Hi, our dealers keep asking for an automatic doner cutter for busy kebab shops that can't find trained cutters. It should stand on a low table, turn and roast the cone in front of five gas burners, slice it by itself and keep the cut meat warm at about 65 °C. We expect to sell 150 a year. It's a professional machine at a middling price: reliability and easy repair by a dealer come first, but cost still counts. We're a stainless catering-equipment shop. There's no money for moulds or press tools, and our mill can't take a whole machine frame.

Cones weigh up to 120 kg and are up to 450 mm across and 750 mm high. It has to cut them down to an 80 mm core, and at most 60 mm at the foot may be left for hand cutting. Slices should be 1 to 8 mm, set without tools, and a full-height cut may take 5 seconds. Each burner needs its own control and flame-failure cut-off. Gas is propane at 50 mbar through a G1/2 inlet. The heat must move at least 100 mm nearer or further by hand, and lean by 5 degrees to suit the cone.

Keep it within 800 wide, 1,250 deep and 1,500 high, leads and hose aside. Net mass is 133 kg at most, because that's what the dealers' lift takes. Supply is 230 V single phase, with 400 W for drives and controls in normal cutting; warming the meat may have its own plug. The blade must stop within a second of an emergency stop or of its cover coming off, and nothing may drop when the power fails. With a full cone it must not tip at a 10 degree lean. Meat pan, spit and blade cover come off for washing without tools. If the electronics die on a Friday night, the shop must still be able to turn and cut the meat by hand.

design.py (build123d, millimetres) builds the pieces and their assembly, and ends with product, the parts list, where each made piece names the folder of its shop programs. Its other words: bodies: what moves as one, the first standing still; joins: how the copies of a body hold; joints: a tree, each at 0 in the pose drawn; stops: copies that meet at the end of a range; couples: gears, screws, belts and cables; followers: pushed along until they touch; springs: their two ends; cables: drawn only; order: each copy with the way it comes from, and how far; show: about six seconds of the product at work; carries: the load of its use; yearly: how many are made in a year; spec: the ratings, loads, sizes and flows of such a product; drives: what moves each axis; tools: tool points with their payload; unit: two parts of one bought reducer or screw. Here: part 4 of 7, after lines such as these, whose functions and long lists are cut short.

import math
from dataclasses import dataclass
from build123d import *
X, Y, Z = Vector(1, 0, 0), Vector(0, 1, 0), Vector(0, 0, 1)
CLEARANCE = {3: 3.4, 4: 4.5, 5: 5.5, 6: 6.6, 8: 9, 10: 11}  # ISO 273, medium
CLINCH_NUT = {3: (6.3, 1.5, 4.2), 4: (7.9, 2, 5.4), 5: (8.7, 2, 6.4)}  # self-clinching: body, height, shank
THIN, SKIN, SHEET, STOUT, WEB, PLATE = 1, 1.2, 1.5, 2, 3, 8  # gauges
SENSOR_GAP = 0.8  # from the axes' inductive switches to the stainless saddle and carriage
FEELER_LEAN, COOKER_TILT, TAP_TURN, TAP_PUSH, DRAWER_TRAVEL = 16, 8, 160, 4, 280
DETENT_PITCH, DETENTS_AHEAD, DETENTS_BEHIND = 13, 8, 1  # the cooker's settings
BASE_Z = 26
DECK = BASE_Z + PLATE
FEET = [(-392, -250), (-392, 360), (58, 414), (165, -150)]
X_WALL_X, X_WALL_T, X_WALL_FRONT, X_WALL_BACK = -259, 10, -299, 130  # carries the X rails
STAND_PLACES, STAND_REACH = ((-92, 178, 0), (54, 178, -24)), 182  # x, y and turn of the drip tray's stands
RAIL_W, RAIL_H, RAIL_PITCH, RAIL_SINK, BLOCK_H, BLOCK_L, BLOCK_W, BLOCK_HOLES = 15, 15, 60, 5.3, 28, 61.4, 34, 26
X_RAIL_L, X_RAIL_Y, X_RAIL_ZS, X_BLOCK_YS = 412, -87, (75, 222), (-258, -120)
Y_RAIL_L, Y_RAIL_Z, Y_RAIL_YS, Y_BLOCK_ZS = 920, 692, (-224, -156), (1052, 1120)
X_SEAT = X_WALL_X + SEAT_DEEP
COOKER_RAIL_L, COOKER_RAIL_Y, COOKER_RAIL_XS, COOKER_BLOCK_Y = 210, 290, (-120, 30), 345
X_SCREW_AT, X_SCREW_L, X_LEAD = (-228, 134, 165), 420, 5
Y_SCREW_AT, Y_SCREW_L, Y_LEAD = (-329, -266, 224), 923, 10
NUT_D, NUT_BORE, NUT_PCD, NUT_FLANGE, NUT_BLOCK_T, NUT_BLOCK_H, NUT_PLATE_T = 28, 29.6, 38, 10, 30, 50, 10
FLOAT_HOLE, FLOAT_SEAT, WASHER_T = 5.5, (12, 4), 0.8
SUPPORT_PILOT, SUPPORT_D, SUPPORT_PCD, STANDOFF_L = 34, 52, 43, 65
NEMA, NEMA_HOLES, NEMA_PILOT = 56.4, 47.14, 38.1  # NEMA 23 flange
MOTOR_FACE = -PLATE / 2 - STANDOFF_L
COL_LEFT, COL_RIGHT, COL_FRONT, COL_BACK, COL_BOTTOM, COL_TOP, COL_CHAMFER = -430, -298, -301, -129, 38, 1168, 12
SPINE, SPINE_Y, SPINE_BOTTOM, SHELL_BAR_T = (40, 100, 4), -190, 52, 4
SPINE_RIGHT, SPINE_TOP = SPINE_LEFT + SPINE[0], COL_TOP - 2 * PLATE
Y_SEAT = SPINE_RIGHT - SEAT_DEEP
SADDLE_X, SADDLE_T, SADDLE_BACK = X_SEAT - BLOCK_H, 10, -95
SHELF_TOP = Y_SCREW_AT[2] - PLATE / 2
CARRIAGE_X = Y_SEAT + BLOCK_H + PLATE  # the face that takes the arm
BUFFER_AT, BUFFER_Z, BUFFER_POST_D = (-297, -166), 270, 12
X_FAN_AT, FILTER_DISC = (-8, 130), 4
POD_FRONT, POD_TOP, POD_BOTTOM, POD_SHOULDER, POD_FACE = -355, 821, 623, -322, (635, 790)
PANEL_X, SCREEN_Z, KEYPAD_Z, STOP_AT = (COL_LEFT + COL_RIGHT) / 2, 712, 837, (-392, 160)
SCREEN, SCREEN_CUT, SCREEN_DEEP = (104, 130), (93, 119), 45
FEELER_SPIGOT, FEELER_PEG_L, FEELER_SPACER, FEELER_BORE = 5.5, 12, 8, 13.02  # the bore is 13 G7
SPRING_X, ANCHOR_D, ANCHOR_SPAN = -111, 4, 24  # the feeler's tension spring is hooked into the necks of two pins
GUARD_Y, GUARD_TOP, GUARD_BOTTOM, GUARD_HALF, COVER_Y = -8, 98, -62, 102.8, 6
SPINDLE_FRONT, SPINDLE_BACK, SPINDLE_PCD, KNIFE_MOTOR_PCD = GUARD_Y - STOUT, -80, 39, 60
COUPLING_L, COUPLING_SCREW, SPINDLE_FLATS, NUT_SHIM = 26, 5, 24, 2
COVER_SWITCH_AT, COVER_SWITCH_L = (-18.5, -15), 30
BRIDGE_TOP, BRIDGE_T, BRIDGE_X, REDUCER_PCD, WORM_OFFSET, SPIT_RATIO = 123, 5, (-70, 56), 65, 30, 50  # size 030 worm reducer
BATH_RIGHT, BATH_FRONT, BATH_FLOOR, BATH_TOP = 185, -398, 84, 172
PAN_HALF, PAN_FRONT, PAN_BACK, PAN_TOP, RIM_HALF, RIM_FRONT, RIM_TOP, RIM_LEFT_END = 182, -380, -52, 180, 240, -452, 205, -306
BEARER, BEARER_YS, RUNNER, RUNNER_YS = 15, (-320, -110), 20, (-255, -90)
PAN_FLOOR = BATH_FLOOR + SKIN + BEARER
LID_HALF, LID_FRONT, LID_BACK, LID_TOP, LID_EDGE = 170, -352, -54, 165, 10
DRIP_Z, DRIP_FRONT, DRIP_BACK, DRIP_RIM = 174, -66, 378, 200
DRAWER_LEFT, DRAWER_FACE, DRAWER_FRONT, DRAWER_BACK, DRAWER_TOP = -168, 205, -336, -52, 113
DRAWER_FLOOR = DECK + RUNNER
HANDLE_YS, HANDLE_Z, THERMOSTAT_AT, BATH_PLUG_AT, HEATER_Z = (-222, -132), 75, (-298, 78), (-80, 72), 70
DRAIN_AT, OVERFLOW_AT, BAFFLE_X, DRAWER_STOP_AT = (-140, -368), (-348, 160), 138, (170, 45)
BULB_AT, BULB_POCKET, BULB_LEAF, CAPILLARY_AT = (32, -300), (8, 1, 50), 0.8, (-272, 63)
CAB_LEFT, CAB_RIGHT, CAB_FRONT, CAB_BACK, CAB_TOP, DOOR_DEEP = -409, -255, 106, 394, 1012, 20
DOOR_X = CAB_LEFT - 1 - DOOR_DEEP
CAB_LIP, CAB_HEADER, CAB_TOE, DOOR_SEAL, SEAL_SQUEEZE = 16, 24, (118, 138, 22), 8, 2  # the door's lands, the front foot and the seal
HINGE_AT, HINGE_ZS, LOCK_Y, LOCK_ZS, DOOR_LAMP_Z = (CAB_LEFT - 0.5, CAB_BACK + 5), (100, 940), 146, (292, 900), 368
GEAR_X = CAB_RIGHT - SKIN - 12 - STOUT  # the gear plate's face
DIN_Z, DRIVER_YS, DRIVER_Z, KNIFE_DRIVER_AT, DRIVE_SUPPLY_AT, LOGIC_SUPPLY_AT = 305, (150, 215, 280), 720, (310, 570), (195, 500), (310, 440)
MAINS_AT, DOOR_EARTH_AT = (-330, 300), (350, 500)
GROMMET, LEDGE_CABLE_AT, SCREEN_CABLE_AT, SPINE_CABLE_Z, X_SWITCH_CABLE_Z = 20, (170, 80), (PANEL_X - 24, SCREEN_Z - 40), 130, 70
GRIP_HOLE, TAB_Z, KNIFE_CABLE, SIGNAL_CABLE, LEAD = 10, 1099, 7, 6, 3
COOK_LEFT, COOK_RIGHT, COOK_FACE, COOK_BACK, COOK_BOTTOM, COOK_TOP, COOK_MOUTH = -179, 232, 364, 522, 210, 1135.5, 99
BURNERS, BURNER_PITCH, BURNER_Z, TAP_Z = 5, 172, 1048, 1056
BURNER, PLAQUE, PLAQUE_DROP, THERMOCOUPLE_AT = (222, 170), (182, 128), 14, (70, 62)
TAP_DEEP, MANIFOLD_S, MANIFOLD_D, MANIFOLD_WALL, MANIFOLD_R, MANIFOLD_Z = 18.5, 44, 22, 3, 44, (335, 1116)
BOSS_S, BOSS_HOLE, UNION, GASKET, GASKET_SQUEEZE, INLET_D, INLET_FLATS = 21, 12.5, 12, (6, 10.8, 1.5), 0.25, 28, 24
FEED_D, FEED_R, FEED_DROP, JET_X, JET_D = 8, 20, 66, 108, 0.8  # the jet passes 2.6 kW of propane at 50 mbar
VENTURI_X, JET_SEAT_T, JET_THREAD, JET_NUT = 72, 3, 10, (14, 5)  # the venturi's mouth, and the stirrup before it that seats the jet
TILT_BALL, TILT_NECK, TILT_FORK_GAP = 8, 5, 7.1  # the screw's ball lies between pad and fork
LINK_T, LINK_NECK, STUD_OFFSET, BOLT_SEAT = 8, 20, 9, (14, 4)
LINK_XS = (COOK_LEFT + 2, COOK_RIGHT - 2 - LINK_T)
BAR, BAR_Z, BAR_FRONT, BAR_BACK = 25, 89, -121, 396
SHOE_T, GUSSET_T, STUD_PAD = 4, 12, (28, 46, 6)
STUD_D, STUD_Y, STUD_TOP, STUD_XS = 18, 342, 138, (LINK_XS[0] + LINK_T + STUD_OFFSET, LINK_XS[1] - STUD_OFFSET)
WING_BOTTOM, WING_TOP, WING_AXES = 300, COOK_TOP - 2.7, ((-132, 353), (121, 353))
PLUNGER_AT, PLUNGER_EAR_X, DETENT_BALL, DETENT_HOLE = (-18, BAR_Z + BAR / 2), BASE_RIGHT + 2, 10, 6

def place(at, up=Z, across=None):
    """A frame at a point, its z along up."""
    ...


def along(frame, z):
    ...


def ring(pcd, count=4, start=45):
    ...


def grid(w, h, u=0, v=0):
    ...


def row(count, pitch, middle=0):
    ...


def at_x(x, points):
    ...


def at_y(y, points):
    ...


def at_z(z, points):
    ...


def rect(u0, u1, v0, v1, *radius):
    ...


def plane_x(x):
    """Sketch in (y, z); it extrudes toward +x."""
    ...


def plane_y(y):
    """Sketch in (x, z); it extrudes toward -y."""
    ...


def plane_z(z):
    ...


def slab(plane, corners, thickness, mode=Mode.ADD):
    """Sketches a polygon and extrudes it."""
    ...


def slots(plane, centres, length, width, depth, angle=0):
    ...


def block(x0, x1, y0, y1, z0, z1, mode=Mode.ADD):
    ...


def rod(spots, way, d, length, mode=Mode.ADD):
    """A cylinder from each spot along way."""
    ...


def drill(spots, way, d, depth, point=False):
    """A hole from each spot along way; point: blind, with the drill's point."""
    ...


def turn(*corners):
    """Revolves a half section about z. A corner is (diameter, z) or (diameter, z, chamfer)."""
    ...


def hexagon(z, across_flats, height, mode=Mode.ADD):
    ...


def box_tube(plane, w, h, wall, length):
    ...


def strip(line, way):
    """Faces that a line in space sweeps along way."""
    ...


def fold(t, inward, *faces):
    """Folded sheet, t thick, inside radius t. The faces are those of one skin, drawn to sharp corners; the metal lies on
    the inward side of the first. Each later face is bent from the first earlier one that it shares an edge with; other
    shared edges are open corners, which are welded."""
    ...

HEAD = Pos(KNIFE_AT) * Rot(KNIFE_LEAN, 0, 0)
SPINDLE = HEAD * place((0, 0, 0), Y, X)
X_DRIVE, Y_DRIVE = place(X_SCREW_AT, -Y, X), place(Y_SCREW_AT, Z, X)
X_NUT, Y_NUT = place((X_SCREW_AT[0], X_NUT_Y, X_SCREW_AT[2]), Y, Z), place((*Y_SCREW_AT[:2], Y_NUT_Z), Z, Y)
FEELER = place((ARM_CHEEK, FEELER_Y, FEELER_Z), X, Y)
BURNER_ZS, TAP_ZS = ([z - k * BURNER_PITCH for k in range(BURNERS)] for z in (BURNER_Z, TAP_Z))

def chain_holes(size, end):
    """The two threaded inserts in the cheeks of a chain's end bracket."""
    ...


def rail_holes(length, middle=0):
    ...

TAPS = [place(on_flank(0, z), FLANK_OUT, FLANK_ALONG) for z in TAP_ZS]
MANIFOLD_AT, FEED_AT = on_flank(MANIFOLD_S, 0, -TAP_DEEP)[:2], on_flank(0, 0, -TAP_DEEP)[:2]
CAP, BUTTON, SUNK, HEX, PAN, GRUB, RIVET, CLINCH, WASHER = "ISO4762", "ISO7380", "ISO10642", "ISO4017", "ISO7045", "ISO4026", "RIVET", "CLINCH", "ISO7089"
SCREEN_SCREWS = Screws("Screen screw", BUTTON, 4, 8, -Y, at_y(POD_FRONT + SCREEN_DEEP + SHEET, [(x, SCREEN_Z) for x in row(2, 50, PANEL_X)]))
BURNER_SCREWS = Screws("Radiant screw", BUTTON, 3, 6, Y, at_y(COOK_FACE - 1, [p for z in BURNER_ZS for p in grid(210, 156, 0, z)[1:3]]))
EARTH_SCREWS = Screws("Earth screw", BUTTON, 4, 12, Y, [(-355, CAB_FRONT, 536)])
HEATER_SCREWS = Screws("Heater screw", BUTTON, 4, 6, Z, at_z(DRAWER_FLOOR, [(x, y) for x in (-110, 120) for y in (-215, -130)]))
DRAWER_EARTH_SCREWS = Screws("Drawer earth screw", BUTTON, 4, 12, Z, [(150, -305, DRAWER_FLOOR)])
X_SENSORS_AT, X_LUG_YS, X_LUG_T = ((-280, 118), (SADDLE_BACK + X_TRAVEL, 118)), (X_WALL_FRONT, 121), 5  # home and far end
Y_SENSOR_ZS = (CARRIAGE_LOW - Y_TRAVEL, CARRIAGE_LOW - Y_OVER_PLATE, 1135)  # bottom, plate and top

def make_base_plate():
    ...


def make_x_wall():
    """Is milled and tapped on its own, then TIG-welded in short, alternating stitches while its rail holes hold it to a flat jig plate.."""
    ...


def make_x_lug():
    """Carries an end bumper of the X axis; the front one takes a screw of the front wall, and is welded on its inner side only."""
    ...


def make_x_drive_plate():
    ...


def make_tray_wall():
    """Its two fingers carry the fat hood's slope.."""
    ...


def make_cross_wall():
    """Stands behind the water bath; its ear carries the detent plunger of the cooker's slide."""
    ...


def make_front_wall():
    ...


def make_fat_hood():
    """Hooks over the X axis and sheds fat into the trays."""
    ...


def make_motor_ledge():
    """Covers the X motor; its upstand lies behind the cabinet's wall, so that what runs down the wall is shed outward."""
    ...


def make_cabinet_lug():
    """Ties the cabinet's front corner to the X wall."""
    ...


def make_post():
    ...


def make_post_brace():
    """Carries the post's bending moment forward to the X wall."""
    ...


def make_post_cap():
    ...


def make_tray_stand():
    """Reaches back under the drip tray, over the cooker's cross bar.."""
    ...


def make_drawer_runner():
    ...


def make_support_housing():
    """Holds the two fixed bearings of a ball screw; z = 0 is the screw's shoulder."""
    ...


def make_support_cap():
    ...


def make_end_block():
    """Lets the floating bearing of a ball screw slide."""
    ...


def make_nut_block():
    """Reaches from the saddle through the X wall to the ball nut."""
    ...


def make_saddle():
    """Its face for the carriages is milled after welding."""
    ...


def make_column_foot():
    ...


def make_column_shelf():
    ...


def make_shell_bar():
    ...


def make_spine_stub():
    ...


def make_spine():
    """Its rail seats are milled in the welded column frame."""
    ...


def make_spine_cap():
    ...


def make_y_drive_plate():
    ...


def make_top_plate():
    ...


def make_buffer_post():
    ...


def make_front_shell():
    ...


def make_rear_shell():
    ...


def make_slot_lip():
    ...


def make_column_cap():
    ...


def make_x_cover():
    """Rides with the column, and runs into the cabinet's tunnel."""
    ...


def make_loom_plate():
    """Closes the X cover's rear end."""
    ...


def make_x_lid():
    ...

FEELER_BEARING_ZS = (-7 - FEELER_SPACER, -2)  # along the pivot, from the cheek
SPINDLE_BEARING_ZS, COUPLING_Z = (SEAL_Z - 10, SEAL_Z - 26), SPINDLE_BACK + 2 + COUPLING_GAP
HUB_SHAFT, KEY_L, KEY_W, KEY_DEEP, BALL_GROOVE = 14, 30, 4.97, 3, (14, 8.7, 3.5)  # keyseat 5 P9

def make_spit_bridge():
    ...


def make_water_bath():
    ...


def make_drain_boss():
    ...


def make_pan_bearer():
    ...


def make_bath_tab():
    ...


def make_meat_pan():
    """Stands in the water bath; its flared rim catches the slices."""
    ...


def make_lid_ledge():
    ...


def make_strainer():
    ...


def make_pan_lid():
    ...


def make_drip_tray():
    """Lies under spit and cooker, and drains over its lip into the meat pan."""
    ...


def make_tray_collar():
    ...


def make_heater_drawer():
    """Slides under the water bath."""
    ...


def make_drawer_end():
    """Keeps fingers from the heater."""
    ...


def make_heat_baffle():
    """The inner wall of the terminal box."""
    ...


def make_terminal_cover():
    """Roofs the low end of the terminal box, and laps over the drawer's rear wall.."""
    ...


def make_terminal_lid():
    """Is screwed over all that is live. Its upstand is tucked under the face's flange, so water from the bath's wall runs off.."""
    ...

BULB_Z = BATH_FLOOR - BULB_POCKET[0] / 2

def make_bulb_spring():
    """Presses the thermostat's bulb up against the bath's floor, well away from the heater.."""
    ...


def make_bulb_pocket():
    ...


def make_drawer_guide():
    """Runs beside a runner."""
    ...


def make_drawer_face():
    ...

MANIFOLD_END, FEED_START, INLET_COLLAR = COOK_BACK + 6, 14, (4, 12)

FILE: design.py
STUB_X, BAR_MID = STUD_XS[0], BAR_Z + BAR / 2
STUB_FRONT = STUD_Y - STUD_PAD[1] / 2


def make_side_bar():
    x = COOK_RIGHT - BAR / 2
    with BuildPart() as bar:
        box_tube(Plane((x, BAR_FRONT, BAR_MID), x_dir=X, z_dir=Y), BAR, BAR, SHEET, BAR_BACK - BAR_FRONT)
        split(bisect_by=Plane((COOK_RIGHT, BAR_BACK, 0), z_dir=X - Y))
        drill([(COOK_RIGHT - BAR, PLUNGER_AT[0] + k * DETENT_PITCH, BAR_MID) for k in range(-DETENTS_BEHIND, DETENTS_AHEAD + 1)], X, DETENT_HOLE, SHEET)
    return bar.part


def make_cross_bar():
    left = STUB_X - BAR / 2
    with BuildPart() as bar:
        box_tube(Plane((left, BAR_BACK - BAR / 2, BAR_MID), x_dir=Y, z_dir=X), BAR, BAR, SHEET, COOK_RIGHT - left)
        split(bisect_by=Plane((COOK_RIGHT, BAR_BACK, 0), z_dir=Y - X))
    return bar.part


def make_stub_bar():
    with BuildPart() as bar:
        box_tube(Plane((STUB_X, STUB_FRONT, BAR_MID), x_dir=X, z_dir=Y), BAR, BAR, SHEET, BAR_BACK - BAR - STUB_FRONT)
    return bar.part


def make_bar_cap():
    left, top = COOK_RIGHT - BAR, BAR_Z + BAR
    with BuildPart() as cap:
        slab(plane_y(BAR_FRONT), [(left, BAR_Z, 2), (COOK_RIGHT, BAR_Z, 2), (COOK_RIGHT, top + 2, 2), (COOK_RIGHT - 7, top + 10, 2), (left + 7, top + 10, 2), (left, top + 2, 2)], STOUT)
    return cap.part


SHOE_HALF, SHOE_BACK, SHOE_TOP = 20, BAR_BACK - BAR - COOKER_BLOCK_Y, BAR_Z + BAR - 4 - DECK - BLOCK_H


def make_carrier_shoe():
    """Joins the cross bar to a rail's carriage."""
    with BuildPart() as shoe:
        fold(SHOE_T, Z, *strip(at_x(-SHOE_HALF, [(-SHOE_HALF, 0), (SHOE_BACK, 0), (SHOE_BACK, SHOE_TOP)]), X * 2 * SHOE_HALF))
        drill(at_z(0, grid(BLOCK_HOLES, BLOCK_HOLES)), Z, CLEARANCE[4], SHOE_T)
    return shoe.part


def make_shoe_gusset():
    back, top = SHOE_BACK - SHOE_T, SHOE_TOP - 2
    with BuildPart() as gusset:
        slab(plane_x(-GUSSET_T / 2), [(2 - SHOE_HALF, SHOE_T), (back - 5, SHOE_T), (back, SHOE_T + 5), (back, top), (back - 8, top), (2 - SHOE_HALF, SHOE_T + 12)], GUSSET_T)
    return gusset.part


# ==================================================================================================== bought pieces
def make_screw(s):
    """Heads to their standards; z = 0 bears on the work."""
    d, low = s.d, -s.length
    key = {3: 2, 4: 2.5, 5: 3, 6: 4, 8: 5}[d]
    shank = [(0, low), (d, low, 0.12 * d)]
    with BuildPart() as screw:
        if s.standard == CAP:
            head = {4: 7, 5: 8.5, 6: 10, 8: 13}[d]
            turn(*shank, (d, 0), (head, 0), (head, d, 0.09 * d), (0, d))
            hexagon(0.45 * d, {4: 3, 5: 4, 6: 5, 8: 6}[d], d, Mode.SUBTRACT)
        elif s.standard == BUTTON:
            head, high = {3: 5.7, 4: 7.6, 5: 9.5, 6: 10.5}[d], 0.55 * d
            turn(*shank, (d, 0), (head, 0), (head, 0.15 * high), (0.88 * head, 0.45 * high), (0.52 * head, high), (0, high))
            hexagon(0.3 * high, key, high, Mode.SUBTRACT)
        elif s.standard == SUNK:
            turn(*shank, (d, -0.62 * d), (2.24 * d, 0), (0, 0))
            hexagon(-0.45 * d, key, d, Mode.SUBTRACT)
        elif s.standard == HEX:
            turn(*shank, (d, 0), (0, 0))
            hexagon(0, 10, 4)
        elif s.standard == PAN:
            turn(*shank, (d, 0), (5.6, 0), (5.6, 1.1), (3.2, 2.4), (0, 2.4))
            block(-1.4, 1.4, -0.3, 0.3, 1, 3, Mode.SUBTRACT)
            block(-0.3, 0.3, -1.4, 1.4, 1, 3, Mode.SUBTRACT)
        elif s.standard == GRUB:
            turn(*shank, (d, 0), (0, 0))
            hexagon(-2, 2, 2, Mode.SUBTRACT)
        elif s.standard == WASHER:
            turn((4.3, 0), (9, 0), (9, WASHER_T), (4.3, WASHER_T))
        elif s.standard == CLINCH:
            body, high, neck = CLINCH_NUT[d]
            turn((d, -0.9), (neck, -0.9), (neck, 0), (body, 0), (body, high), (d, high))
        else:
            turn((0, low - 1.5), (3, low - 1.5), (5.2, low), (d, low), (d, 0), (5.2, 0), (3, 1.5), (0, 1.5))
    return screw.part


def make_shoulder_screw(shoulder, length, d, thread_length, head):
    """Low head; z = 0 is the shoulder's end."""
    with BuildPart() as screw:
        turn((0, -thread_length), (d, -thread_length, 0.5), (d, 0), (shoulder, 0), (shoulder, length), (head, length), (head, length + 2.5, 0.6), (0, length + 2.5))
        hexagon(length + 0.5, d / 2 + 0.5, 2, Mode.SUBTRACT)
    return screw.part


def make_nut(d, across_flats, height):
    with BuildPart() as nut:
        hexagon(0, across_flats, height)
        drill([(0, 0, 0)], Z, d, height)
    return nut.part


def make_ring(bore, outer, height):
    with BuildPart() as plain:
        turn((bore, 0), (outer, 0), (outer, height), (bore, height))
    return plain.part


def make_pin(d, length):
    with BuildPart() as pin:
        turn((0, 0), (d, 0, 0.1 * d), (d, length, 0.1 * d), (0, length))
    return pin.part


def make_anchor(length):
    """A pin with a neck for a spring's loop; the neck's middle is z = 0."""
    with BuildPart() as pin:
        turn((0, 2 - length), (ANCHOR_D, 2 - length, 0.4), (ANCHOR_D, -0.6), (2.8, -0.6), (2.8, 0.6), (ANCHOR_D, 0.6), (ANCHOR_D, 2, 0.4), (0, 2))
    return pin.part


def make_chain_end(size, end):
    """The end bracket of an energy chain, on z = 0; the links run on from it along y."""
    (w, h, _, high), (cheek, d, length) = size, end
    with BuildPart() as bracket:
        block(-w / 2 - cheek, w / 2 + cheek, -length, 0, 0, high)
        block(-w / 2, w / 2, -length, 0, (high - h) / 2, (high + h) / 2, Mode.SUBTRACT)
        block(-w / 2, w / 2, -length, -8, high / 2, high, Mode.SUBTRACT)
        drill(at_z(0, chain_holes(size, end)), Z, d, high)
    return bracket.part


def make_door_seal():
    """Runs up both edges of the door and across its top, and is drawn unsqueezed; what gets behind it drains out below."""
    front, back, bottom, top, w = CAB_FRONT + SHEET, CAB_BACK - SHEET, DECK + 3 + SHEET, CAB_TOP - SHEET, DOOR_SEAL
    with BuildPart() as seal:
        slab(plane_x(CAB_LEFT + SEAL_SQUEEZE - w), [(front, bottom), (front + w, bottom), (front + w, top - w), (back - w, top - w), (back - w, bottom), (back, bottom), (back, top), (front, top)], w)
    return seal.part


def make_flush_stud():
    with BuildPart() as stud:
        turn((0, 0), (4, 0), (4, 12, 0.48), (0, 12))
    return stud.part


def make_ball(d):
    with BuildPart() as ball:
        Sphere(d / 2)
    return ball.part


def make_inner_ring(bore, outer, width):
    return make_ring(bore, bore + 0.32 * (outer - bore), width)


def make_outer_ring(bore, outer, width):
    """With balls and seals."""
    inner, land = bore + 0.32 * (outer - bore) + 0.1, outer - 0.3 * (outer - bore)
    with BuildPart() as race:
        turn((inner, 0.3), (land, 0.3), (land, 0), (outer, 0), (outer, width), (land, width), (land, width - 0.3), (inner, width - 0.3))
    return race.part


TAPER_BORE = 17  # bore
TAPER_OD = 40  # outside diameter
TAPER_T = 13.25  # width in all, back to back
TAPER_B = 12  # width of the inner ring
TAPER_CW = 11  # width of the outer ring
TAPER_RI = 1  # inner ring: corner radius at the back, smallest
TAPER_RO = 1.0  # outer ring: corner radius at the back, smallest
TAPER_ROLLER = 5.4  # roller diameter, middle
TAPER_N = 14  # rollers
TAPER_ANGLE = 13.134  # outer raceway from the axis
TAPER_LEAN = 11.054  # roller axis from the shaft's axis
TAPER_APEX = -66.056  # height where the cones meet
TAPER_S = 74.325  # from there to the roller's middle


def make_taper_outer_ring():
    slope = math.tan(math.radians(TAPER_ANGLE))
    with BuildPart() as ring:
        Cylinder(TAPER_OD / 2, TAPER_CW, align=(Align.CENTER, Align.CENTER, Align.MIN))
        fillet(ring.edges().filter_by(GeomType.CIRCLE).sort_by(Axis.Z)[0], TAPER_RO)
        Cone(0.04 - TAPER_APEX * slope, 0.04 + (TAPER_CW - TAPER_APEX) * slope, TAPER_CW, align=(Align.CENTER, Align.CENTER, Align.MIN), mode=Mode.SUBTRACT)
    return ring.part


def make_taper_inner_ring():
    half = math.radians(TAPER_ANGLE - TAPER_LEAN)  # the roller's own taper
    slope = math.tan(math.radians(TAPER_LEAN) - half)
    long = 0.68 * TAPER_B
    low, high = TAPER_T - 0.87 * TAPER_B, TAPER_T - 0.19 * TAPER_B  # the raceway lies between two ribs
    r_low, r_high = (low - TAPER_APEX) * slope + 0.05, (high - TAPER_APEX) * slope + 0.05
    cage = (TAPER_BORE + TAPER_OD) / 4 + 0.2 * TAPER_ROLLER
    flare = 0.41 * TAPER_B * math.tan(math.radians(TAPER_LEAN))
    with BuildPart() as ring:
        with Locations((0, 0, (low + high) / 2)):
            Cone(cage - flare, cage + flare, 0.82 * TAPER_B)
            Cone(cage - flare - 0.12 * TAPER_ROLLER, cage + flare - 0.12 * TAPER_ROLLER, 0.82 * TAPER_B, mode=Mode.SUBTRACT)
        with Locations(*[Rot(0, 0, 360 * k / TAPER_N) * Pos(0, 0, TAPER_APEX) * Rot(0, TAPER_LEAN, 0) * Pos(0, 0, TAPER_S) for k in range(TAPER_N)]):
            Cone((TAPER_S - long / 2) * math.tan(half), (TAPER_S + long / 2) * math.tan(half), long)
        with BuildSketch(Plane.XZ):
            Polygon((TAPER_BORE / 2, TAPER_T - TAPER_B), (r_low + 0.12 * TAPER_ROLLER, TAPER_T - TAPER_B), (r_low + 0.12 * TAPER_ROLLER, low), (r_low, low), (r_high, high),
                    (r_high + 0.35 * TAPER_ROLLER, high), (r_high + 0.35 * TAPER_ROLLER, TAPER_T), (TAPER_BORE / 2, TAPER_T), align=None)
        revolve(axis=Axis.Z)
        fillet(ring.edges().filter_by(GeomType.CIRCLE).group_by(Axis.Z)[-1].sort_by(SortBy.RADIUS)[0], TAPER_RI)
    return ring.part


def make_shaft_seal(bore, outer):
    with BuildPart() as seal:
        turn((outer - 3, 0), (outer, 0), (outer, 7), (bore + 1, 7), (bore, 2.5), (bore, 1.5), (bore + 3, 1.5), (bore + 3, 5.5), (outer - 3, 5.5))
    return seal.part


def make_circlip():
    with BuildPart() as clip:
        turn((23.6, 0), (29.4, 0), (29.4, 1.2), (23.6, 1.2))
        block(-6, 6, 9.9, 13, 0, 1.2)  # the lugs
        block(-1.5, 1.5, 0, 16, 0, 2, Mode.SUBTRACT)
        drill([(x, 12, 0) for x in row(2, 7.6)], Z, 2, 1.2)
    return clip.part


def make_key():
    with BuildPart() as key:
        with BuildSketch():
            SlotOverall(KEY_L, 5)
        extrude(amount=5)
    return key.part


def rail_section(length, play):
    w, n, h = RAIL_W / 2 + play, 5.5 + play, RAIL_H
    side = [(w, -play), (w, 0.45 * h), (n, 0.58 * h), (n, 0.68 * h), (w, 0.8 * h), (w, h + play)]
    slab(plane_x(-length / 2), side + [(-y, z) for y, z in side[::-1]], length, Mode.SUBTRACT if play else Mode.ADD)


def make_rail(length):
    with BuildPart() as rail:
        rail_section(length, 0)
        with Locations(*[(x, 0, RAIL_H) for x in rail_holes(length)]):
            CounterBoreHole(CLEARANCE[4] / 2, 3.75, RAIL_SINK)
    return rail.part

def make_rail_block():
    with BuildPart() as carriage:
        block(-19.7, 19.7, -BLOCK_W / 2, BLOCK_W / 2, 4.3, BLOCK_H)
        block(-BLOCK_L / 2, BLOCK_L / 2, 0.5 - BLOCK_W / 2, BLOCK_W / 2 - 0.5, 4.3, BLOCK_H - 1.2)
        rail_section(BLOCK_L, 0.04)
        drill(at_z(BLOCK_H, grid(BLOCK_HOLES, BLOCK_HOLES)), -Z, 4, 5)
    return carriage.part


def make_ball_screw(length):
    """16 mm, its ends machined; z = 0 is the shoulder at the fixed bearings."""
    with BuildPart() as screw:
        turn((0, -42), (10, -42, 0.5), (10, -26), (12, -26, 0.5), (12, 0), (16, 0, 0.3), (16, length, 0.8), (10, length), (10, length + 11, 0.5), (0, length + 11))
    return screw.part


def make_ball_nut():
    """z = 0 is the flange's seat."""
    with BuildPart() as nut:
        turn((16.1, -NUT_FLANGE), (48, -NUT_FLANGE), (48, 0), (NUT_D, 0), (NUT_D, 40, 0.8), (16.1, 40))
        block(-24, 24, -20, 20, -NUT_FLANGE, 40, Mode.INTERSECT)
        drill(at_z(0, ring(NUT_PCD) + ring(NUT_PCD, 2, 0)), -Z, CLEARANCE[5], NUT_FLANGE)
    return nut.part


def make_coupling(first, second, length):
    """Two clamp hubs and a spider."""
    with BuildPart() as coupling:
        turn((first, 0), (25, 0, 0.5), (25, length / 2 - 3), (23, length / 2 - 3), (23, length / 2 + 3), (25, length / 2 + 3), (25, length, 0.5), (second, length), (second, length / 2), (first, length / 2))
        for z in (COUPLING_SCREW, length - COUPLING_SCREW):  # the clamp screws' sockets
            drill([(8.5, -4, z)], -Y, 5.5, 9)
    return coupling.part


def make_standoff(d, across_flats, length, stud):
    """Hexagon; with a stud at z = 0, or tapped right through."""
    with BuildPart() as standoff:
        hexagon(0, across_flats, length)
        if stud:
            rod([(0, 0, 0)], -Z, d, stud)
        drill([(0, 0, length)], -Z, d, min(10, length - 2) if stud else length)
    return standoff.part


def make_nema_motor(stack, tail):
    """NEMA 23; the flange's face is z = 0. tail: the cover over encoder and brake, with its socket."""
    half = NEMA / 2
    with BuildPart() as motor:
        block(-half, half, -half, half, -stack - tail, 0)
        chamfer(motor.edges().filter_by(Axis.Z), 3)
        for x, y in grid(NEMA - 4, NEMA - 4):
            block(x - 8, x + 8, y - 8, y + 8, -stack - tail, -5, Mode.SUBTRACT)
        block(-half, half, half - 8, half, -stack - tail, -stack - 2, Mode.SUBTRACT)
        block(-11, 11, half - 8, half - 1, -stack - 15, -stack - 4)
        rod([(0, 0, 0)], Z, NEMA_PILOT, 1.6)
        drill([(0, 0, 1.6)], -Z, 8.1, 22)
        drill([(0, 0, -10)], -Z, 30.2, stack - 20)
        drill(at_z(0, grid(NEMA_HOLES, NEMA_HOLES)), -Z, 5.3, 5)
    return motor.part


def make_rotor(d, stack, shaft):
    with BuildPart() as rotor:
        turn((0, 10.05 - stack), (d, 10.05 - stack), (d, -10.05), (8, -10.05), (8, shaft, 0.5), (0, shaft))
        block(3.5, 5, -4, 4, 5, shaft, Mode.SUBTRACT)
    return rotor.part


def make_knife_motor():
    with BuildPart() as motor:
        turn((8.1, 2), (32, 2, 0.4), (32, 0), (70, 0, 1), (70, -74, 3), (0, -74), (0, -64), (36.2, -64), (36.2, -10), (8.1, -10))
        drill(at_z(0, ring(KNIFE_MOTOR_PCD)), -Z, 4, 8)
    return motor.part


def make_reducer_case():
    """Size 030; z = 0 is the motor's flange, the worm runs along z and the output along y."""
    with BuildPart() as case:
        block(-27, WORM_OFFSET + 40, -28, 28, 15, 94)
        rod([(0, 0, 0)], Z, 40, 15)
        block(-NEMA / 2, NEMA / 2, -28, 28, 0, 10)
        drill([(0, 0, 0)], Z, NEMA_PILOT, 2)
        drill([(0, 0, 0)], Z, 12, 3)
        drill([(0, 0, 2.95)], Z, 16.1, 83)
        drill([(WORM_OFFSET, -28, 55)], Y, 25.1, 56)
        drill([(WORM_OFFSET, -10, 55)], Y, 44.2, 20)
        drill(at_z(0, grid(NEMA_HOLES, NEMA_HOLES)), Z, 5, 10)
        drill([(WORM_OFFSET + u, 28, 55 + v) for u, v in ring(REDUCER_PCD)], -Y, 6, 10)
    return case.part


def make_worm():
    with BuildPart() as worm:
        turn((8, 3), (16, 3), (16, 85.9), (0, 85.9), (0, 24), (8, 24))
        block(3.5, 5, -4, 4, 6, 24)
    return worm.part


def make_worm_wheel():
    with BuildPart() as wheel:
        turn((14, -31), (25, -31), (25, -9.95), (43.8, -9.95), (43.8, 9.95), (25, 9.95), (25, 31), (14, 31))
        block(0, 9.3, -2.5, 2.5, -31, 31, Mode.SUBTRACT)
    return wheel.part


def make_levelling_foot():
    with BuildPart() as foot:
        turn((0, 0), (40, 0, 1), (40, 5), (18, 12), (10, 12), (10, DECK, 0.8), (0, DECK))
        hexagon(12, 14, 6)
    return foot.part


def make_bumper():
    with BuildPart() as bumper:
        turn((0, -3), (8.4, -3), (10, 0), (0, 0))
    return bumper.part


def make_buffer():
    with BuildPart() as buffer:
        turn((0, -9), (6, -9, 0.6), (6, 0), (20, 0), (20, 30, 3), (0, 30))
    return buffer.part


def make_proximity_switch(length=44):
    """M8 x 1; the sensing face is z = 0."""
    with BuildPart() as switch:
        turn((0, -length), (6, -length), (6, 4 - length), (8, 4 - length), (8, 0, 0.4), (0, 0))
    return switch.part


def make_fan(size, deep, holes, screw, pad=0):
    """With a finger guard on its free side; pad: the depth of the filter cassette under the guard."""
    half, guard = size / 2, deep + pad
    with BuildPart() as fan:
        slab(Plane.XY, rect(-half, half, -half, half, 4), deep)
        drill([(0, 0, 0)], Z, size - 3, deep)
        rod([(0, 0, 0)], Z, 0.42 * size, deep)
        with Locations((0, 0, deep / 2)):
            with PolarLocations(0.34 * size - 0.5, 5):
                Box(0.33 * size, 0.8 * deep, 0.8, rotation=(45, 0, 0))
        turn((size - 3, deep), (size - 1, deep), (size - 1, guard + 1.5), (size - 3, guard + 1.5))
        for d in range(size - 12, 8, -12):
            turn((d - 3, guard), (d, guard), (d, guard + 1.5), (d - 3, guard + 1.5))
        block(1 - half, half - 1, -0.75, 0.75, guard, guard + 1.5)
        block(-0.75, 0.75, 1 - half, half - 1, guard, guard + 1.5)
        drill(at_z(0, grid(holes, holes)), Z, screw, deep)
    return fan.part


def make_filter_disc(size, deep):
    with BuildPart() as disc:
        rod([(0, 0, deep)], Z, size - 3, FILTER_DISC)
    return disc.part


def make_pad(w, h, t):
    with BuildPart() as pad:
        Box(w, h, t, align=(Align.CENTER, Align.CENTER, Align.MIN))
    return pad.part


def make_touch_panel():
    """z = 0 lies on the pod's face."""
    (w, h), (cut_w, cut_h) = SCREEN, SCREEN_CUT
    with BuildPart() as panel:
        slab(Plane.XY, rect(-w / 2, w / 2, -h / 2, h / 2, 3), 5)
        chamfer(panel.edges().group_by(Axis.Z)[-1], 1.5)
        block(0.4 - cut_w / 2, cut_w / 2 - 0.4, 0.4 - cut_h / 2, cut_h / 2 - 0.4, -SCREEN_DEEP, 0)
        drill([(x - PANEL_X, 0, -SCREEN_DEEP) for x, _, _ in SCREEN_SCREWS.spots], Z, 4, 9)
    return panel.part


def make_screen_overlay():
    w, h = SCREEN[0] / 2 - 4, SCREEN[1] / 2 - 4
    with BuildPart() as overlay:
        slab(plane_z(5), rect(-w, w, -h, h, 2), 0.8)
        slab(plane_z(5), rect(-31, 31, -40, 40), 0.8, Mode.SUBTRACT)
    return overlay.part


def make_keypad():
    with BuildPart() as keypad:
        with BuildSketch():
            with BuildLine():
                Polyline((-41, 93), (-33, 0), (33, 0), (41, 93))
                ThreePointArc((41, 93), (0, 108), (-41, 93))
            make_face()
        extrude(amount=1)
        keys = [(side * x, y) for x, y in ((20, 77), (17.5, 50), (14, 22)) for side in (-1, 1)]
        rod(at_z(1, keys), Z, 15, 0.8)
        rod([(x - 10, y + 5, 1) for x, y in keys], Z, 3.5, 0.5)  # the lamps' windows
    return keypad.part


def make_stop_body():
    with BuildPart() as body:
        turn((0, -16), (22, -16), (22, 1), (29, 1), (29, 14, 1), (14.1, 14), (14.1, 2), (0, 2))
    return body.part


def make_stop_mushroom():
    with BuildPart() as button:
        turn((0, 6), (14, 6), (14, 18), (28, 18), (28, 24), (40, 26), (40, 33), (34, 36), (18, 38), (0, 38.5))
    return button.part


def make_stop_legend():
    with BuildPart() as legend:
        slab(Plane.XY, rect(-21, 21, -25, 25, 3), 1)
        drill([(0, 0, 0)], Z, 22.3, 1)
    return legend.part


def make_contact_block():
    with BuildPart() as contacts:
        block(-15, 15, -20, 20, -44, -SHEET)
        drill([(0, 0, 0)], -Z, 22, 17)
    return contacts.part


def make_angle_reader():
    with BuildPart() as reader:
        turn((0, -26), (10, -26), (10, -24), (14, -24), (14, -15.5, 0.4), (0, -15.5))
    return reader.part


def make_ball_knob():
    with BuildPart() as knob:
        with Locations((0, 0, 13)):
            Sphere(12)
        rod([(0, 0, 0)], Z, 14, 6)
        drill([(0, 0, 0)], Z, 4, 12)
    return knob.part


def make_wing_screw():
    """M6; the tip is z = 0."""
    with BuildPart() as screw:
        turn((0, 0), (6, 0, 0.6), (6, 20), (10, 20), (10, 26), (0, 26))
        slab(plane_y(2.5), rect(-21, 21, 20, 35, 6), 5)
    return screw.part


def make_plunger():
    """M16; z = 0 is the bar's side. Its ball is pressed in by 1.5 of 3.5 where it lies in a detent."""
    with BuildPart() as plunger:
        turn((0, -25), (16, -25), (16, -1, 1.2), (DETENT_BALL + 0.05, -1), (DETENT_BALL + 0.05, -12), (0, -12))
        hexagon(-25, 8, 6, Mode.SUBTRACT)
    return plunger.part


def make_drain_plug():
    with BuildPart() as plug:
        rod([(0, 0, 0)], Z, 10, 8)
        hexagon(-4, 14, 4)
    return plug.part


def make_handle():
    half = (HANDLE_YS[1] - HANDLE_YS[0]) / 2
    with BuildPart() as handle:
        slab(plane_y(9), [(-half - 10, 0), (-half + 10, 0), (-half + 16, 31, 6), (half - 16, 31, 6), (half - 10, 0), (half + 10, 0), (half + 2, 46, 10), (-half - 2, 46, 10)], 18)
        drill([(x, 0, 0) for x in (-half, half)], Z, 5, 11)
    return handle.part


def make_thermostat():
    with BuildPart() as body:
        block(-19, 19, -16, 16, -17, -SHEET)
        drill([(0, 0, 0)], -Z, 6.1, 10)
        drill([(x, 0, 0) for x in row(2, 28)], -Z, 4, 7)
    return body.part


def make_spindle_stub(low, high):
    with BuildPart() as stub:
        rod([(0, 0, low)], Z, 6, high - low)
        block(1.6, 4, -4, 4, 3, high, Mode.SUBTRACT)
    return stub.part


def make_knob(d, bore, flat, grip, push=0):
    """A skirt with a bar grip; z = 0 is the panel, and push the stroke that is left free under the skirt."""
    with BuildPart() as knob:
        turn(*[(across, z + push) for across, z in ((d - 4, 1), (d, 1), (d, 5), (d - 8, 9), (0, 9), (0, 4), (d - 4, 4))])
        slab(plane_x(-6), [(-0.36 * d, 8 + push), (0.3 * d, 8 + push), (0.27 * d, grip + push, 3), (-0.33 * d, grip + push, 3)], 12)
        drill([(0, 0, push)], Z, bore, 16)
        block(flat, 5, -4, 4, 4 + push, 16 + push)
    return knob.part


def make_heater():
    """A hairpin element on four feet."""
    (x0, y0, _), (x1, y1, _) = HEATER_SCREWS.spots[0], HEATER_SCREWS.spots[-1]
    floor = DRAWER_FLOOR + SKIN
    with BuildPart() as heater:
        with BuildLine() as path:
            FilletPolyline(*at_z(HEATER_Z, [(x1 + 40, y0), (x0 - 45, y0), (x0 - 45, y1), (x1 + 40, y1)]), radius=35)
        with BuildSketch(Plane((x1 + 40, y0, HEATER_Z), z_dir=X)):
            Circle(4)
        sweep(path=path.line)
        for x, y, _ in HEATER_SCREWS.spots:
            block(x - 6, x + 6, y - 6, y + 6, floor, HEATER_Z + 1)
        drill(HEATER_SCREWS.spots, Z, 4, 9)
    return heater.part


def make_gland():
    """M16 x 1.5."""
    with BuildPart() as gland:
        turn((0, -8), (16, -8), (16, 0), (15.2, 0), (15.2, 5.5), (21.2, 5.5), (21.2, 19), (15.2, 25), (0, 25))
        hexagon(0, 19, 3.5)
        drill([(0, 0, -8)], Z, 8, 33)
    return gland.part


def make_grommet(wall, lip=25):
    with BuildPart() as grommet:
        turn((14, -2), (25, -2, 0.8), (25, 0), (GROMMET, 0), (GROMMET, wall), (lip, wall), (lip, wall + 2, 0.8), (14, wall + 2))
    return grommet.part


def make_cable_grip(bore):
    """A split grommet that grips its cable."""
    with BuildPart() as grip:
        turn((bore, -2), (14, -2, 0.8), (14, 0), (GRIP_HOLE, 0), (GRIP_HOLE, STOUT), (14, STOUT), (14, STOUT + 2, 0.8), (bore, STOUT + 2))
    return grip.part


def make_mains_plug():
    """CEE 7/7."""
    with BuildPart() as plug:
        turn((0, -40), (12, -40), (14, -24), (34, -14), (37, -14), (37, 0, 1), (0, 0))
        rod([(x, 0, 0) for x in row(2, 19)], Z, 4.8, 19)
    return plug.part


def make_hinge_half(pin):
    """Weld-on; the lower half has the pin."""
    with BuildPart() as half:
        rod([(0, 0, 0)], -Z if pin else Z, 9.6, 30)
        block(*((2, 16) if pin else (-16, -2)), -5, -2, *((-30, 0) if pin else (0, 30)))
        rod([(0, 0, 0)], Z, 5 if pin else 5.1, 20 if pin else 21, Mode.ADD if pin else Mode.SUBTRACT)
    return half.part


LOCK_REACH = CAB_LEFT + SKIN + 0.2 - DOOR_X


def make_lock_body():
    with BuildPart() as body:
        turn((12.1, -LOCK_REACH + 0.5), (19, -LOCK_REACH + 0.5), (19, 0), (28, 0), (26, 4), (15.1, 4), (15.1, 1), (12.1, 1))
    return body.part


def make_lock_plug():
    with BuildPart() as plug:
        turn((0, -LOCK_REACH), (12, -LOCK_REACH), (12, 1.05), (15, 1.05), (15, 4), (0, 4))
        block(-4, 4, -4, 4, -LOCK_REACH - 1.8, -LOCK_REACH)
        block(-0.8, 0.8, -4, 4, -4, 4, Mode.SUBTRACT)
        drill([(0, 0, -LOCK_REACH - 2)], Z, 4, 8)
    return plug.part


def make_lock_cam():
    """Its wings ride up behind the cabinet's lip, and draw the door onto its seal."""
    tip, face, back, rise = LOCK_Y - CAB_FRONT - 7, -LOCK_REACH, -LOCK_REACH - STOUT, SEAL_SQUEEZE + 1
    with BuildPart() as cam:
        slab(plane_z(back), [(-8, -8, 5), (tip, -8), (tip, 8), (-8, 8, 5)], STOUT)
        slab(plane_x(tip - 14), [(-15, face - rise), (-8, face), (8, face), (15, face - rise), (15, back - rise), (8, back), (-8, back), (-15, back - rise)], 14)
        block(-4.05, 4.05, -4.05, 4.05, back, 0, Mode.SUBTRACT)
    return cam.part


def make_selector():
    with BuildPart() as selector:
        turn((0, -36), (19, -36), (19, 0), (24, 0), (22, 4), (0, 4))
        block(-2, 2, -8, 8, 4, 9)
    return selector.part


def make_unit(w, h, deep, span):
    """A driver or supply on two lugs, with cooling slots and a terminal strip; it lies on z = 0, its lugs along y."""
    with BuildPart() as unit:
        block(-w / 2, w / 2, -h / 2, h / 2, 0, deep - 9)
        block(-8, 8, -span / 2 - 6, span / 2 + 6, 0, 2)
        block(-w / 2 + 2, -w / 2 + 14, -h / 2 + 8, h / 2 - 8, deep - 9, deep)
        for x in row(int((w - 16) // 7), 7, 7):
            block(x - 1.5, x + 1.5, -h / 2 + 8, h / 2 - 8, deep - 14, deep - 9, Mode.SUBTRACT)
        drill([(0, y, 0) for y in row(2, span)], Z, CLEARANCE[4], 2)
    return unit.part


DIN_PROFILE = [(-13.5, 0), (13.5, 0), (13.5, 6.5), (17.5, 6.5), (17.5, 7.5), (12.5, 7.5), (12.5, 1), (-12.5, 1), (-12.5, 7.5), (-17.5, 7.5), (-17.5, 6.5), (-13.5, 6.5)]  # EN 60715 TH 35


def make_din_rail():
    with BuildPart() as rail:
        slab(plane_x(-105), DIN_PROFILE, 210)
        drill([(x, 0, 0) for x in row(2, 190)], Z, CLEARANCE[4], 1)
    return rail.part


def make_din_device(w, deep):
    with BuildPart() as device:
        slab(plane_x(-w / 2), [(-36, 3), (-15, 3), (-15, 6.5), (-17.5, 6.5), (-17.5, 7.5), (17.5, 7.5), (17.5, 6.5), (15, 6.5), (15, 3), (36, 3), (36, deep - 18), (22, deep - 18), (22, deep), (-22, deep), (-22, deep - 18), (-36, deep - 18)], w)
    return device.part


def make_radiant():
    """Frame, mixing chamber and venturi; z = 0 lies on the cooker's face, y is up. The venturi's tube runs on as an open stirrup, whose forked end seats the jet on its axis."""
    (w, h), (pw, ph), inlet = BURNER, PLAQUE, (TAP_Z - FEED_DROP - BURNER_Z, COOK_FACE - FEED_AT[1])
    side = COOK_MOUTH - 3
    with BuildPart() as radiant:
        slab(Plane.XY, rect(-w / 2, w / 2, -h / 2, h / 2, 3), 1)
        block(-side, side, 2 - h / 2, ph / 2 - PLAQUE_DROP + 5, -60, 0)
        block(-pw / 2, pw / 2, -ph / 2 - PLAQUE_DROP, ph / 2 - PLAQUE_DROP, -17, 1, Mode.SUBTRACT)
        block(VENTURI_X, side, -h / 2, h / 2, -60, -21, Mode.SUBTRACT)
        for right, floor in ((pw / 2 - 4, -19), (VENTURI_X - 2, -58)):
            block(4 - pw / 2, right, 4 - ph / 2 - PLAQUE_DROP, ph / 2 - PLAQUE_DROP - 4, floor, -17, Mode.SUBTRACT)
        rod([(side, *inlet)], -X, 24, 140)
        drill([(side - JET_SEAT_T, *inlet)], -X, 21, 140 - JET_SEAT_T)
        block(VENTURI_X + 2, side - JET_SEAT_T, inlet[0] - 13, inlet[0] + 13, -60, inlet[1] + 2, Mode.SUBTRACT)  # primary air
        slots(plane_x(side - JET_SEAT_T), [(inlet[0], inlet[1] - 10)], 20 + JET_THREAD + 0.1, JET_THREAD + 0.1, JET_SEAT_T, 90)
        block(-side, side, h / 2 - 14, h / 2 - 11, 1, 6)
        rod([(x, h / 2 - 7, 1) for x in row(3, 77)], Z, 5, 1.5)  # the top rail's rivets
        block(62, 78, 55, 68, -10, 0)
        drill([(*THERMOCOUPLE_AT, 1)], -Z, 4, 11)
        drill([(x, z - BURNER_Z, 0) for x, _, z in BURNER_SCREWS.spots[:2]], Z, CLEARANCE[3], 1)
    return radiant.part


def make_plaque():
    w, h = PLAQUE
    with BuildPart() as plaque:
        spots = [(x + 2.5 * (-1) ** k, y, -17) for k, y in enumerate(row(13, 9.5, -PLAQUE_DROP)) for x in row(17, 10)]
        ports = [Wire.make_circle(2, Plane(spot)) for spot in spots]  # the flame ports
        extrude(Face(Wire.make_polygon(at_z(-17, rect(-w / 2, w / 2, -h / 2 - PLAQUE_DROP, h / 2 - PLAQUE_DROP))), ports), amount=12, dir=Z)
    return plaque.part


def make_wire_guard():
    half, heights = COOK_MOUTH + 1, [73, *row(7, 19.5, -11)]
    with BuildPart() as guard:
        rod([(-half - 2, y, 12) for y in heights], X, 3.4, 2 * half + 4)
        for x in (-half, half):
            block(x - 1, x + 1, -73, 76, 7, 12)
            block(x - 1, x + 1, -73, -63, 1, 7)
            block(x - 1, x + 1, 62, 72, 1, 7)
    return guard.part


TAP_COLLAR = BOSS_S - GASKET[2] + GASKET_SQUEEZE - 2  # where the union nut bears


def make_tap_body():
    """z = 0 is the flank's outer face; gas comes in along x and leaves downward."""
    with BuildPart() as body:
        slab(plane_z(-SHEET - 5), rect(-21, 21, -8, 8, 4), 5)
        turn((0, -60), (16, -60), (16, -32), (22, -32), (22, -SHEET), (0, -SHEET))
        rod([(0, 0, -TAP_DEEP)], X, 8, TAP_COLLAR)
        rod([(TAP_COLLAR, 0, -TAP_DEEP)], X, GASKET[1], 2)
        rod([(0, 0, -TAP_DEEP)], -Y, 15, FEED_START + 10)
        drill([(0, 0, -TAP_DEEP)], X, 5, BOSS_S)
        drill([(0, 0, -TAP_DEEP)], -Y, 5, FEED_START)
        drill([(0, -FEED_START, -TAP_DEEP)], -Y, FEED_D, 10)
        drill([(0, 0, -SHEET - 4)], -Z, 14.04, 23)
        drill([(0, 0, 0)], -Z, 8.1, 8)
        drill([(x, 0, 0) for x in row(2, 33)], -Z, 4, 7)
    return body.part


def make_union_nut():
    """z = 0 bears on the tap's collar."""
    with BuildPart() as nut:
        hexagon(-2, 16, 10.5)
        drill([(0, 0, 0)], Z, UNION, 8.5)
        drill([(0, 0, 0)], -Z, 8.1, 2)
    return nut.part


def make_tap_plug():
    """Drawn at full flame."""
    with BuildPart() as plug:
        turn((0, -SHEET - 26.98), (14, -SHEET - 26.98), (14, -SHEET - 4.02), (8, -SHEET - 4.02), (8, 16 + TAP_PUSH, 0.5), (0, 16 + TAP_PUSH))
        block(2.5, 5, -4, 4, 3 + TAP_PUSH, 16 + TAP_PUSH, Mode.SUBTRACT)
        drill([(-2, 0, -TAP_DEEP)], X, 4.5, 10)
        drill([(0, 1.5, -TAP_DEEP)], -Y, 4, 10)
    return plug.part


JET_SEAT = JET_X - COOK_MOUTH + 3  # from the pipe's end to the radiant's stirrup


def make_injector():
    """z = 0 is the pipe's end; its nut draws its collar against the radiant's stirrup."""
    collar = JET_SEAT + JET_SEAT_T
    with BuildPart() as injector:
        hexagon(-10, 13, 14)
        turn((0, 4), (JET_THREAD, 4), (JET_THREAD, collar), (14, collar), (14, collar + 3), (9, collar + 3), (5, collar + 9), (0, collar + 9))
        drill([(0, 0, 0)], -Z, FEED_D, 10)
        drill([(0, 0, 0)], Z, 4, collar + 4)
        drill([(0, 0, 0)], Z, JET_D, collar + 9)
    return injector.part


TILT_KNOB_L = 101


def make_tilt_knob():
    """M10 with a ball end; the tip is z = 0."""
    with BuildPart() as knob:
        with Locations((0, 0, TILT_BALL / 2)):
            Sphere(TILT_BALL / 2)
        turn((0, TILT_BALL / 2), (TILT_NECK, TILT_BALL / 2), (TILT_NECK, 14), (10, 14, 1), (10, TILT_KNOB_L - 8), (20, TILT_KNOB_L - 8), (20, TILT_KNOB_L), (0, TILT_KNOB_L))
        hexagon(TILT_KNOB_L, 47, 15)
        fillet(knob.edges().filter_by(Axis.Z).group_by(Axis.Z)[-1], 5)
    return knob.part


# ========================================================================================================= assembly
def screws(*sets):
    screw = make_screw(sets[0])
    return [p * screw for s in sets for p in s.places]


def spread(piece, places):
    return [p * piece for p in places]


def on_plate(y, z, lift=0):
    return place((GEAR_X - lift, y, z), -X, Y)


def on_taps(s):
    """Along each tap's inlet."""
    return [tap_at * place((s, 0, -TAP_DEEP), X, Y) for tap_at in TAPS]


def on_drives(z):
    return [along(X_DRIVE, z), along(Y_DRIVE, z)]


SIDES = (-1, 1)
FIXED_BEARINGS = on_drives(-16) + on_drives(-8)
FLOATING_BEARINGS = [along(X_DRIVE, X_SCREW_L), along(Y_DRIVE, Y_SCREW_L)]
SPINDLE_BEARINGS = [along(SPINDLE, z) for z in SPINDLE_BEARING_ZS]
FEELER_BEARINGS = [along(FEELER, z) for z in FEELER_BEARING_ZS]
READER = along(FEELER, -FEELER_SPACER)
COVER_SWITCH = HEAD * place((-GUARD_HALF, *COVER_SWITCH_AT), -X, Z)
JETS = [place((JET_X, FEED_AT[1], z - FEED_DROP), -X) for z in TAP_ZS]
BULB, PLUNGER = place((*BULB_AT, BULB_Z), Y), place((COOK_RIGHT - BAR, *PLUNGER_AT), X)
DETENT_AT = along(PLUNGER, -math.sqrt(DETENT_BALL ** 2 - DETENT_HOLE ** 2) / 2)
RADIANTS = [place((0, COOK_FACE, z), -Y, X) for z in BURNER_ZS]
LOCKS = [place((DOOR_X, LOCK_Y, z), -X, -Y) for z in LOCK_ZS]
WING_STUDS = [place((*p, WING_BOTTOM), -Z, X) for p in WING_AXES]
LINK_FACES = list(zip(SIDES, (LINK_XS[0], LINK_XS[1] + LINK_T)))
SCREEN_AT, STOP_BUTTON = place((PANEL_X, POD_FRONT, SCREEN_Z), -Y, X), place((STOP_AT[0], COL_FRONT, STOP_AT[1]), -Y, X)
THERMOSTAT, DOOR_STUD = place((DRAWER_FACE, *THERMOSTAT_AT), X, Y), place((DOOR_X, *DOOR_EARTH_AT), X)
EARTH_STUDS = [*[along(place(s.spots[0], s.way), SKIN) for s in (EARTH_SCREWS, DRAWER_EARTH_SCREWS)], along(DOOR_STUD, SHEET + 0.8)]
MAINS_PLUG_AT, BATH_CORD_PLUG_AT = (-240, 455, 18.5), (120, 140, 18.5)
DIN_DEVICES = {"Circuit breaker": (172, 36, 70), "Contactor": (214.5, 45, 80), "Safety relay": (250, 22.5, 100), "Terminal row": (286, 42, 45)}  # y, width, depth
X_SENSOR_FACE, Y_SENSOR_FACE = SADDLE_X + SENSOR_GAP, CARRIAGE_X - PLATE - SENSOR_GAP


def din_device(name):
    y, w, deep = DIN_DEVICES[name]
    return on_plate(y, DIN_Z) * make_din_device(w, deep)


if __name__ == "__main__":
    rail_block, inner_6001, outer_6001 = make_rail_block(), make_inner_ring(12, 28, 8), make_outer_ring(12, 28, 8)
    stepper, stepper_rotor = make_nema_motor(76, 18), make_rotor(30, 76, 21)
    assembly = Compound(children=[
        make_base_plate(),  # Base plate-1
        *spread(make_levelling_foot(), [Pos(p) for p in FEET]),  # Foot
        *spread(make_nut(10, 16, 5), [Pos(*p, BASE_Z - 5) for p in FEET]),  # Foot lock nut
        make_x_wall(),  # X wall-1
        *spread(make_x_lug(), [Pos(X_WALL_X, y, X_RAIL_ZS[0]) for y in X_LUG_YS]),  # X lug
        *spread(make_bumper(), [place((X_WALL_X - 21, y, X_RAIL_ZS[0]), way) for y, way in ((X_LUG_YS[0] + X_LUG_T, -Y), (X_LUG_YS[1], Y))]),  # X bumper
        make_x_drive_plate(),  # X drive plate-1
        make_cabinet_lug(),  # Cabinet lug-1
        make_tray_wall(),  # Tray wall-1
        make_cross_wall(),  # Cross wall-1
        make_spit_bridge(),  # Spit bridge-1
        *spread(make_tray_stand(), [Pos(x, y, 0) * Rot(0, 0, angle) for x, y, angle in STAND_PLACES]),  # Tray stand
        make_post(),  # Post-1
        make_post_brace(),  # Post brace-1
        make_post_cap(),  # Post cap-1
        *spread(make_drawer_runner(), [Pos(DRAWER_LEFT, y, DECK + RUNNER / 2) for y in RUNNER_YS]),  # Drawer runner
        make_water_bath(),  # Water bath-1
        *spread(make_pan_bearer(), [Pos(0, y, PAN_FLOOR - BEARER / 2) for y in BEARER_YS]),  # Pan bearer
        Pos(*DRAIN_AT, BATH_FLOOR) * make_drain_boss(),  # Drain boss-1
        Pos(*DRAIN_AT, BATH_FLOOR - 8) * make_drain_plug(),  # Drain plug-1
        make_bath_tab(),  # Bath tab-1
        make_front_wall(),  # Front wall-1
        make_fat_hood(),  # Fat hood-1
        make_motor_ledge(),  # Motor ledge-1
        make_drip_tray(),  # Drip tray-1
        Pos(0, 0, DRIP_Z) * make_tray_collar(),  # Tray collar-1
        make_meat_pan(),  # Meat pan-1
        *spread(make_lid_ledge(), [place((side * (PAN_HALF - THIN), (LID_FRONT + LID_BACK) / 2, LID_TOP - LID_EDGE), Z, X * side) for side in SIDES]),  # Lid ledge
        make_strainer(),  # Strainer-1
        make_pan_lid(),  # Pan lid-1
        make_heater_drawer(),  # Heater drawer-1
        *spread(make_drawer_guide(), [Pos(0, y + side * (RUNNER + WEB + 1) / 2, DRAWER_FLOOR) for side, y in zip(SIDES, RUNNER_YS)]),  # Drawer guide

        place(*at_y(RUNNER_YS[0] - RUNNER / 2, [DRAWER_STOP_AT]), -Y) * make_shoulder_screw(6, 4.5, 4, 4, 9),  # Drawer stop screw-1
        make_drawer_face(),  # Drawer face-1
        make_drawer_end(),  # Drawer end-1
        make_heat_baffle(),  # Heat baffle-1
        make_terminal_cover(),  # Terminal cover-1
        make_terminal_lid(),  # Terminal lid-1
        make_bulb_spring(),  # Bulb spring-1
        BULB * make_bulb_pocket(),  # Bulb pocket-1
        along(BULB, -26) * make_pin(6, 56),  # Thermostat bulb-1
        place((DRAWER_FACE, sum(HANDLE_YS) / 2, HANDLE_Z), X, Y) * make_handle(),  # Drawer handle-1
        THERMOSTAT * make_thermostat(),  # Thermostat-1
        THERMOSTAT * make_spindle_stub(-9.9, 15),  # Thermostat spindle-1
        THERMOSTAT * make_knob(44, 6, 1.6, 20),  # Thermostat knob-1
        make_heater(),  # Bath heater-1
        place((DRAWER_FACE, *BATH_PLUG_AT), X) * make_gland(),  # Bath cord gland-1
        place(BATH_CORD_PLUG_AT, -X, Y) * make_mains_plug(),  # Bath plug-1

        *spread(make_rail(X_RAIL_L), [place((X_SEAT, X_RAIL_Y, z), -X, Y) for z in X_RAIL_ZS]),  # X rail
        *spread(rail_block, [place((X_SEAT, y, z), -X, Y) for z in X_RAIL_ZS for y in X_BLOCK_YS]),  # X block
        place((X_SENSOR_FACE, *X_SENSORS_AT[0]), -X) * make_proximity_switch(),  # X home switch-1
        place((X_SENSOR_FACE, *X_SENSORS_AT[1]), -X) * make_proximity_switch(),  # X limit switch-1
        *spread(make_nut(8, 13, 4), [*[place((X_WALL_X, *p), -X, Y) for p in X_SENSORS_AT], *[place((SPINE_RIGHT, SPINE_Y, z), X, Y) for z in Y_SENSOR_ZS]]),  # Switch lock nut
        X_DRIVE * make_ball_screw(X_SCREW_L),  # X ball screw-1
        X_NUT * make_ball_nut(),  # X ball nut-1
        make_nut_block(),  # Nut block-1
        along(X_DRIVE, MOTOR_FACE) * stepper,  # X motor-1
        along(X_DRIVE, MOTOR_FACE) * stepper_rotor,  # X motor rotor-1
        Y_DRIVE * make_ball_screw(Y_SCREW_L),  # Y ball screw-1
        Y_NUT * make_ball_nut(),  # Y ball nut-1
        along(Y_DRIVE, MOTOR_FACE) * make_nema_motor(72, 40),  # Y motor-1
        along(Y_DRIVE, MOTOR_FACE) * make_rotor(30, 72, 21),  # Y motor rotor-1
        *spread(make_support_housing(), on_drives(0)),  # Support housing
        *spread(make_support_cap(), on_drives(-19)),  # Support cap
        *spread(inner_6001, FIXED_BEARINGS),  # Fixed bearing inner
        *spread(outer_6001, FIXED_BEARINGS),  # Fixed bearing outer
        *spread(make_nut(12, 18, 6), on_drives(-22)),  # Bearing nut
        *spread(make_coupling(8, 10, 30), on_drives(-60)),  # Screw coupling
        *spread(make_standoff(5, 8, STANDOFF_L, 7), [drive * place((*p, -PLATE / 2), -Z) for drive in on_drives(0) for p in grid(NEMA_HOLES, NEMA_HOLES)]),  # Motor standoff
        *spread(make_inner_ring(10, 26, 8), FLOATING_BEARINGS),  # Floating bearing inner
        *spread(make_outer_ring(10, 26, 8), FLOATING_BEARINGS),  # Floating bearing outer
        *spread(make_end_block(), [along(p, -2) for p in FLOATING_BEARINGS]),  # End block

        make_saddle(),  # Saddle-1
        make_column_foot(),  # Column foot-1
        make_column_shelf(),  # Column shelf-1
        make_shell_bar(),  # Shell bar-1
        make_spine_stub(),  # Spine stub-1
        make_spine(),  # Spine-1
        make_spine_cap(),  # Spine cap-1
        *spread(make_rail(Y_RAIL_L), [place((Y_SEAT, y, Y_RAIL_Z), X, Z) for y in Y_RAIL_YS]),  # Y rail
        *spread(rail_block, [place((Y_SEAT, y, z), X, Z) for y in Y_RAIL_YS for z in Y_BLOCK_ZS]),  # Y block
        *spread(make_proximity_switch(), [place((Y_SENSOR_FACE, SPINE_Y, z), X) for z in Y_SENSOR_ZS]),  # Y limit switch
        make_y_drive_plate(),  # Y drive plate-1
        Pos(*BUFFER_AT, SHELF_TOP) * make_buffer_post(),  # Buffer post-1
        Pos(*BUFFER_AT, BUFFER_Z) * make_buffer(),  # Y buffer-1
        make_top_plate(),  # Top plate-1
        Pos(CARRIAGE_X - PLATE / 2, SPINE_Y, COL_TOP - PLATE) * make_bumper(),  # Y bumper-1
        make_front_shell(),  # Front shell-1
        make_rear_shell(),  # Rear shell-1
        make_slot_lip(),  # Slot lip-1
        make_column_cap(),  # Column cap-1
        make_x_cover(),  # X cover-1
        make_loom_plate(),  # Loom plate-1
        make_x_lid(),  # X lid-1
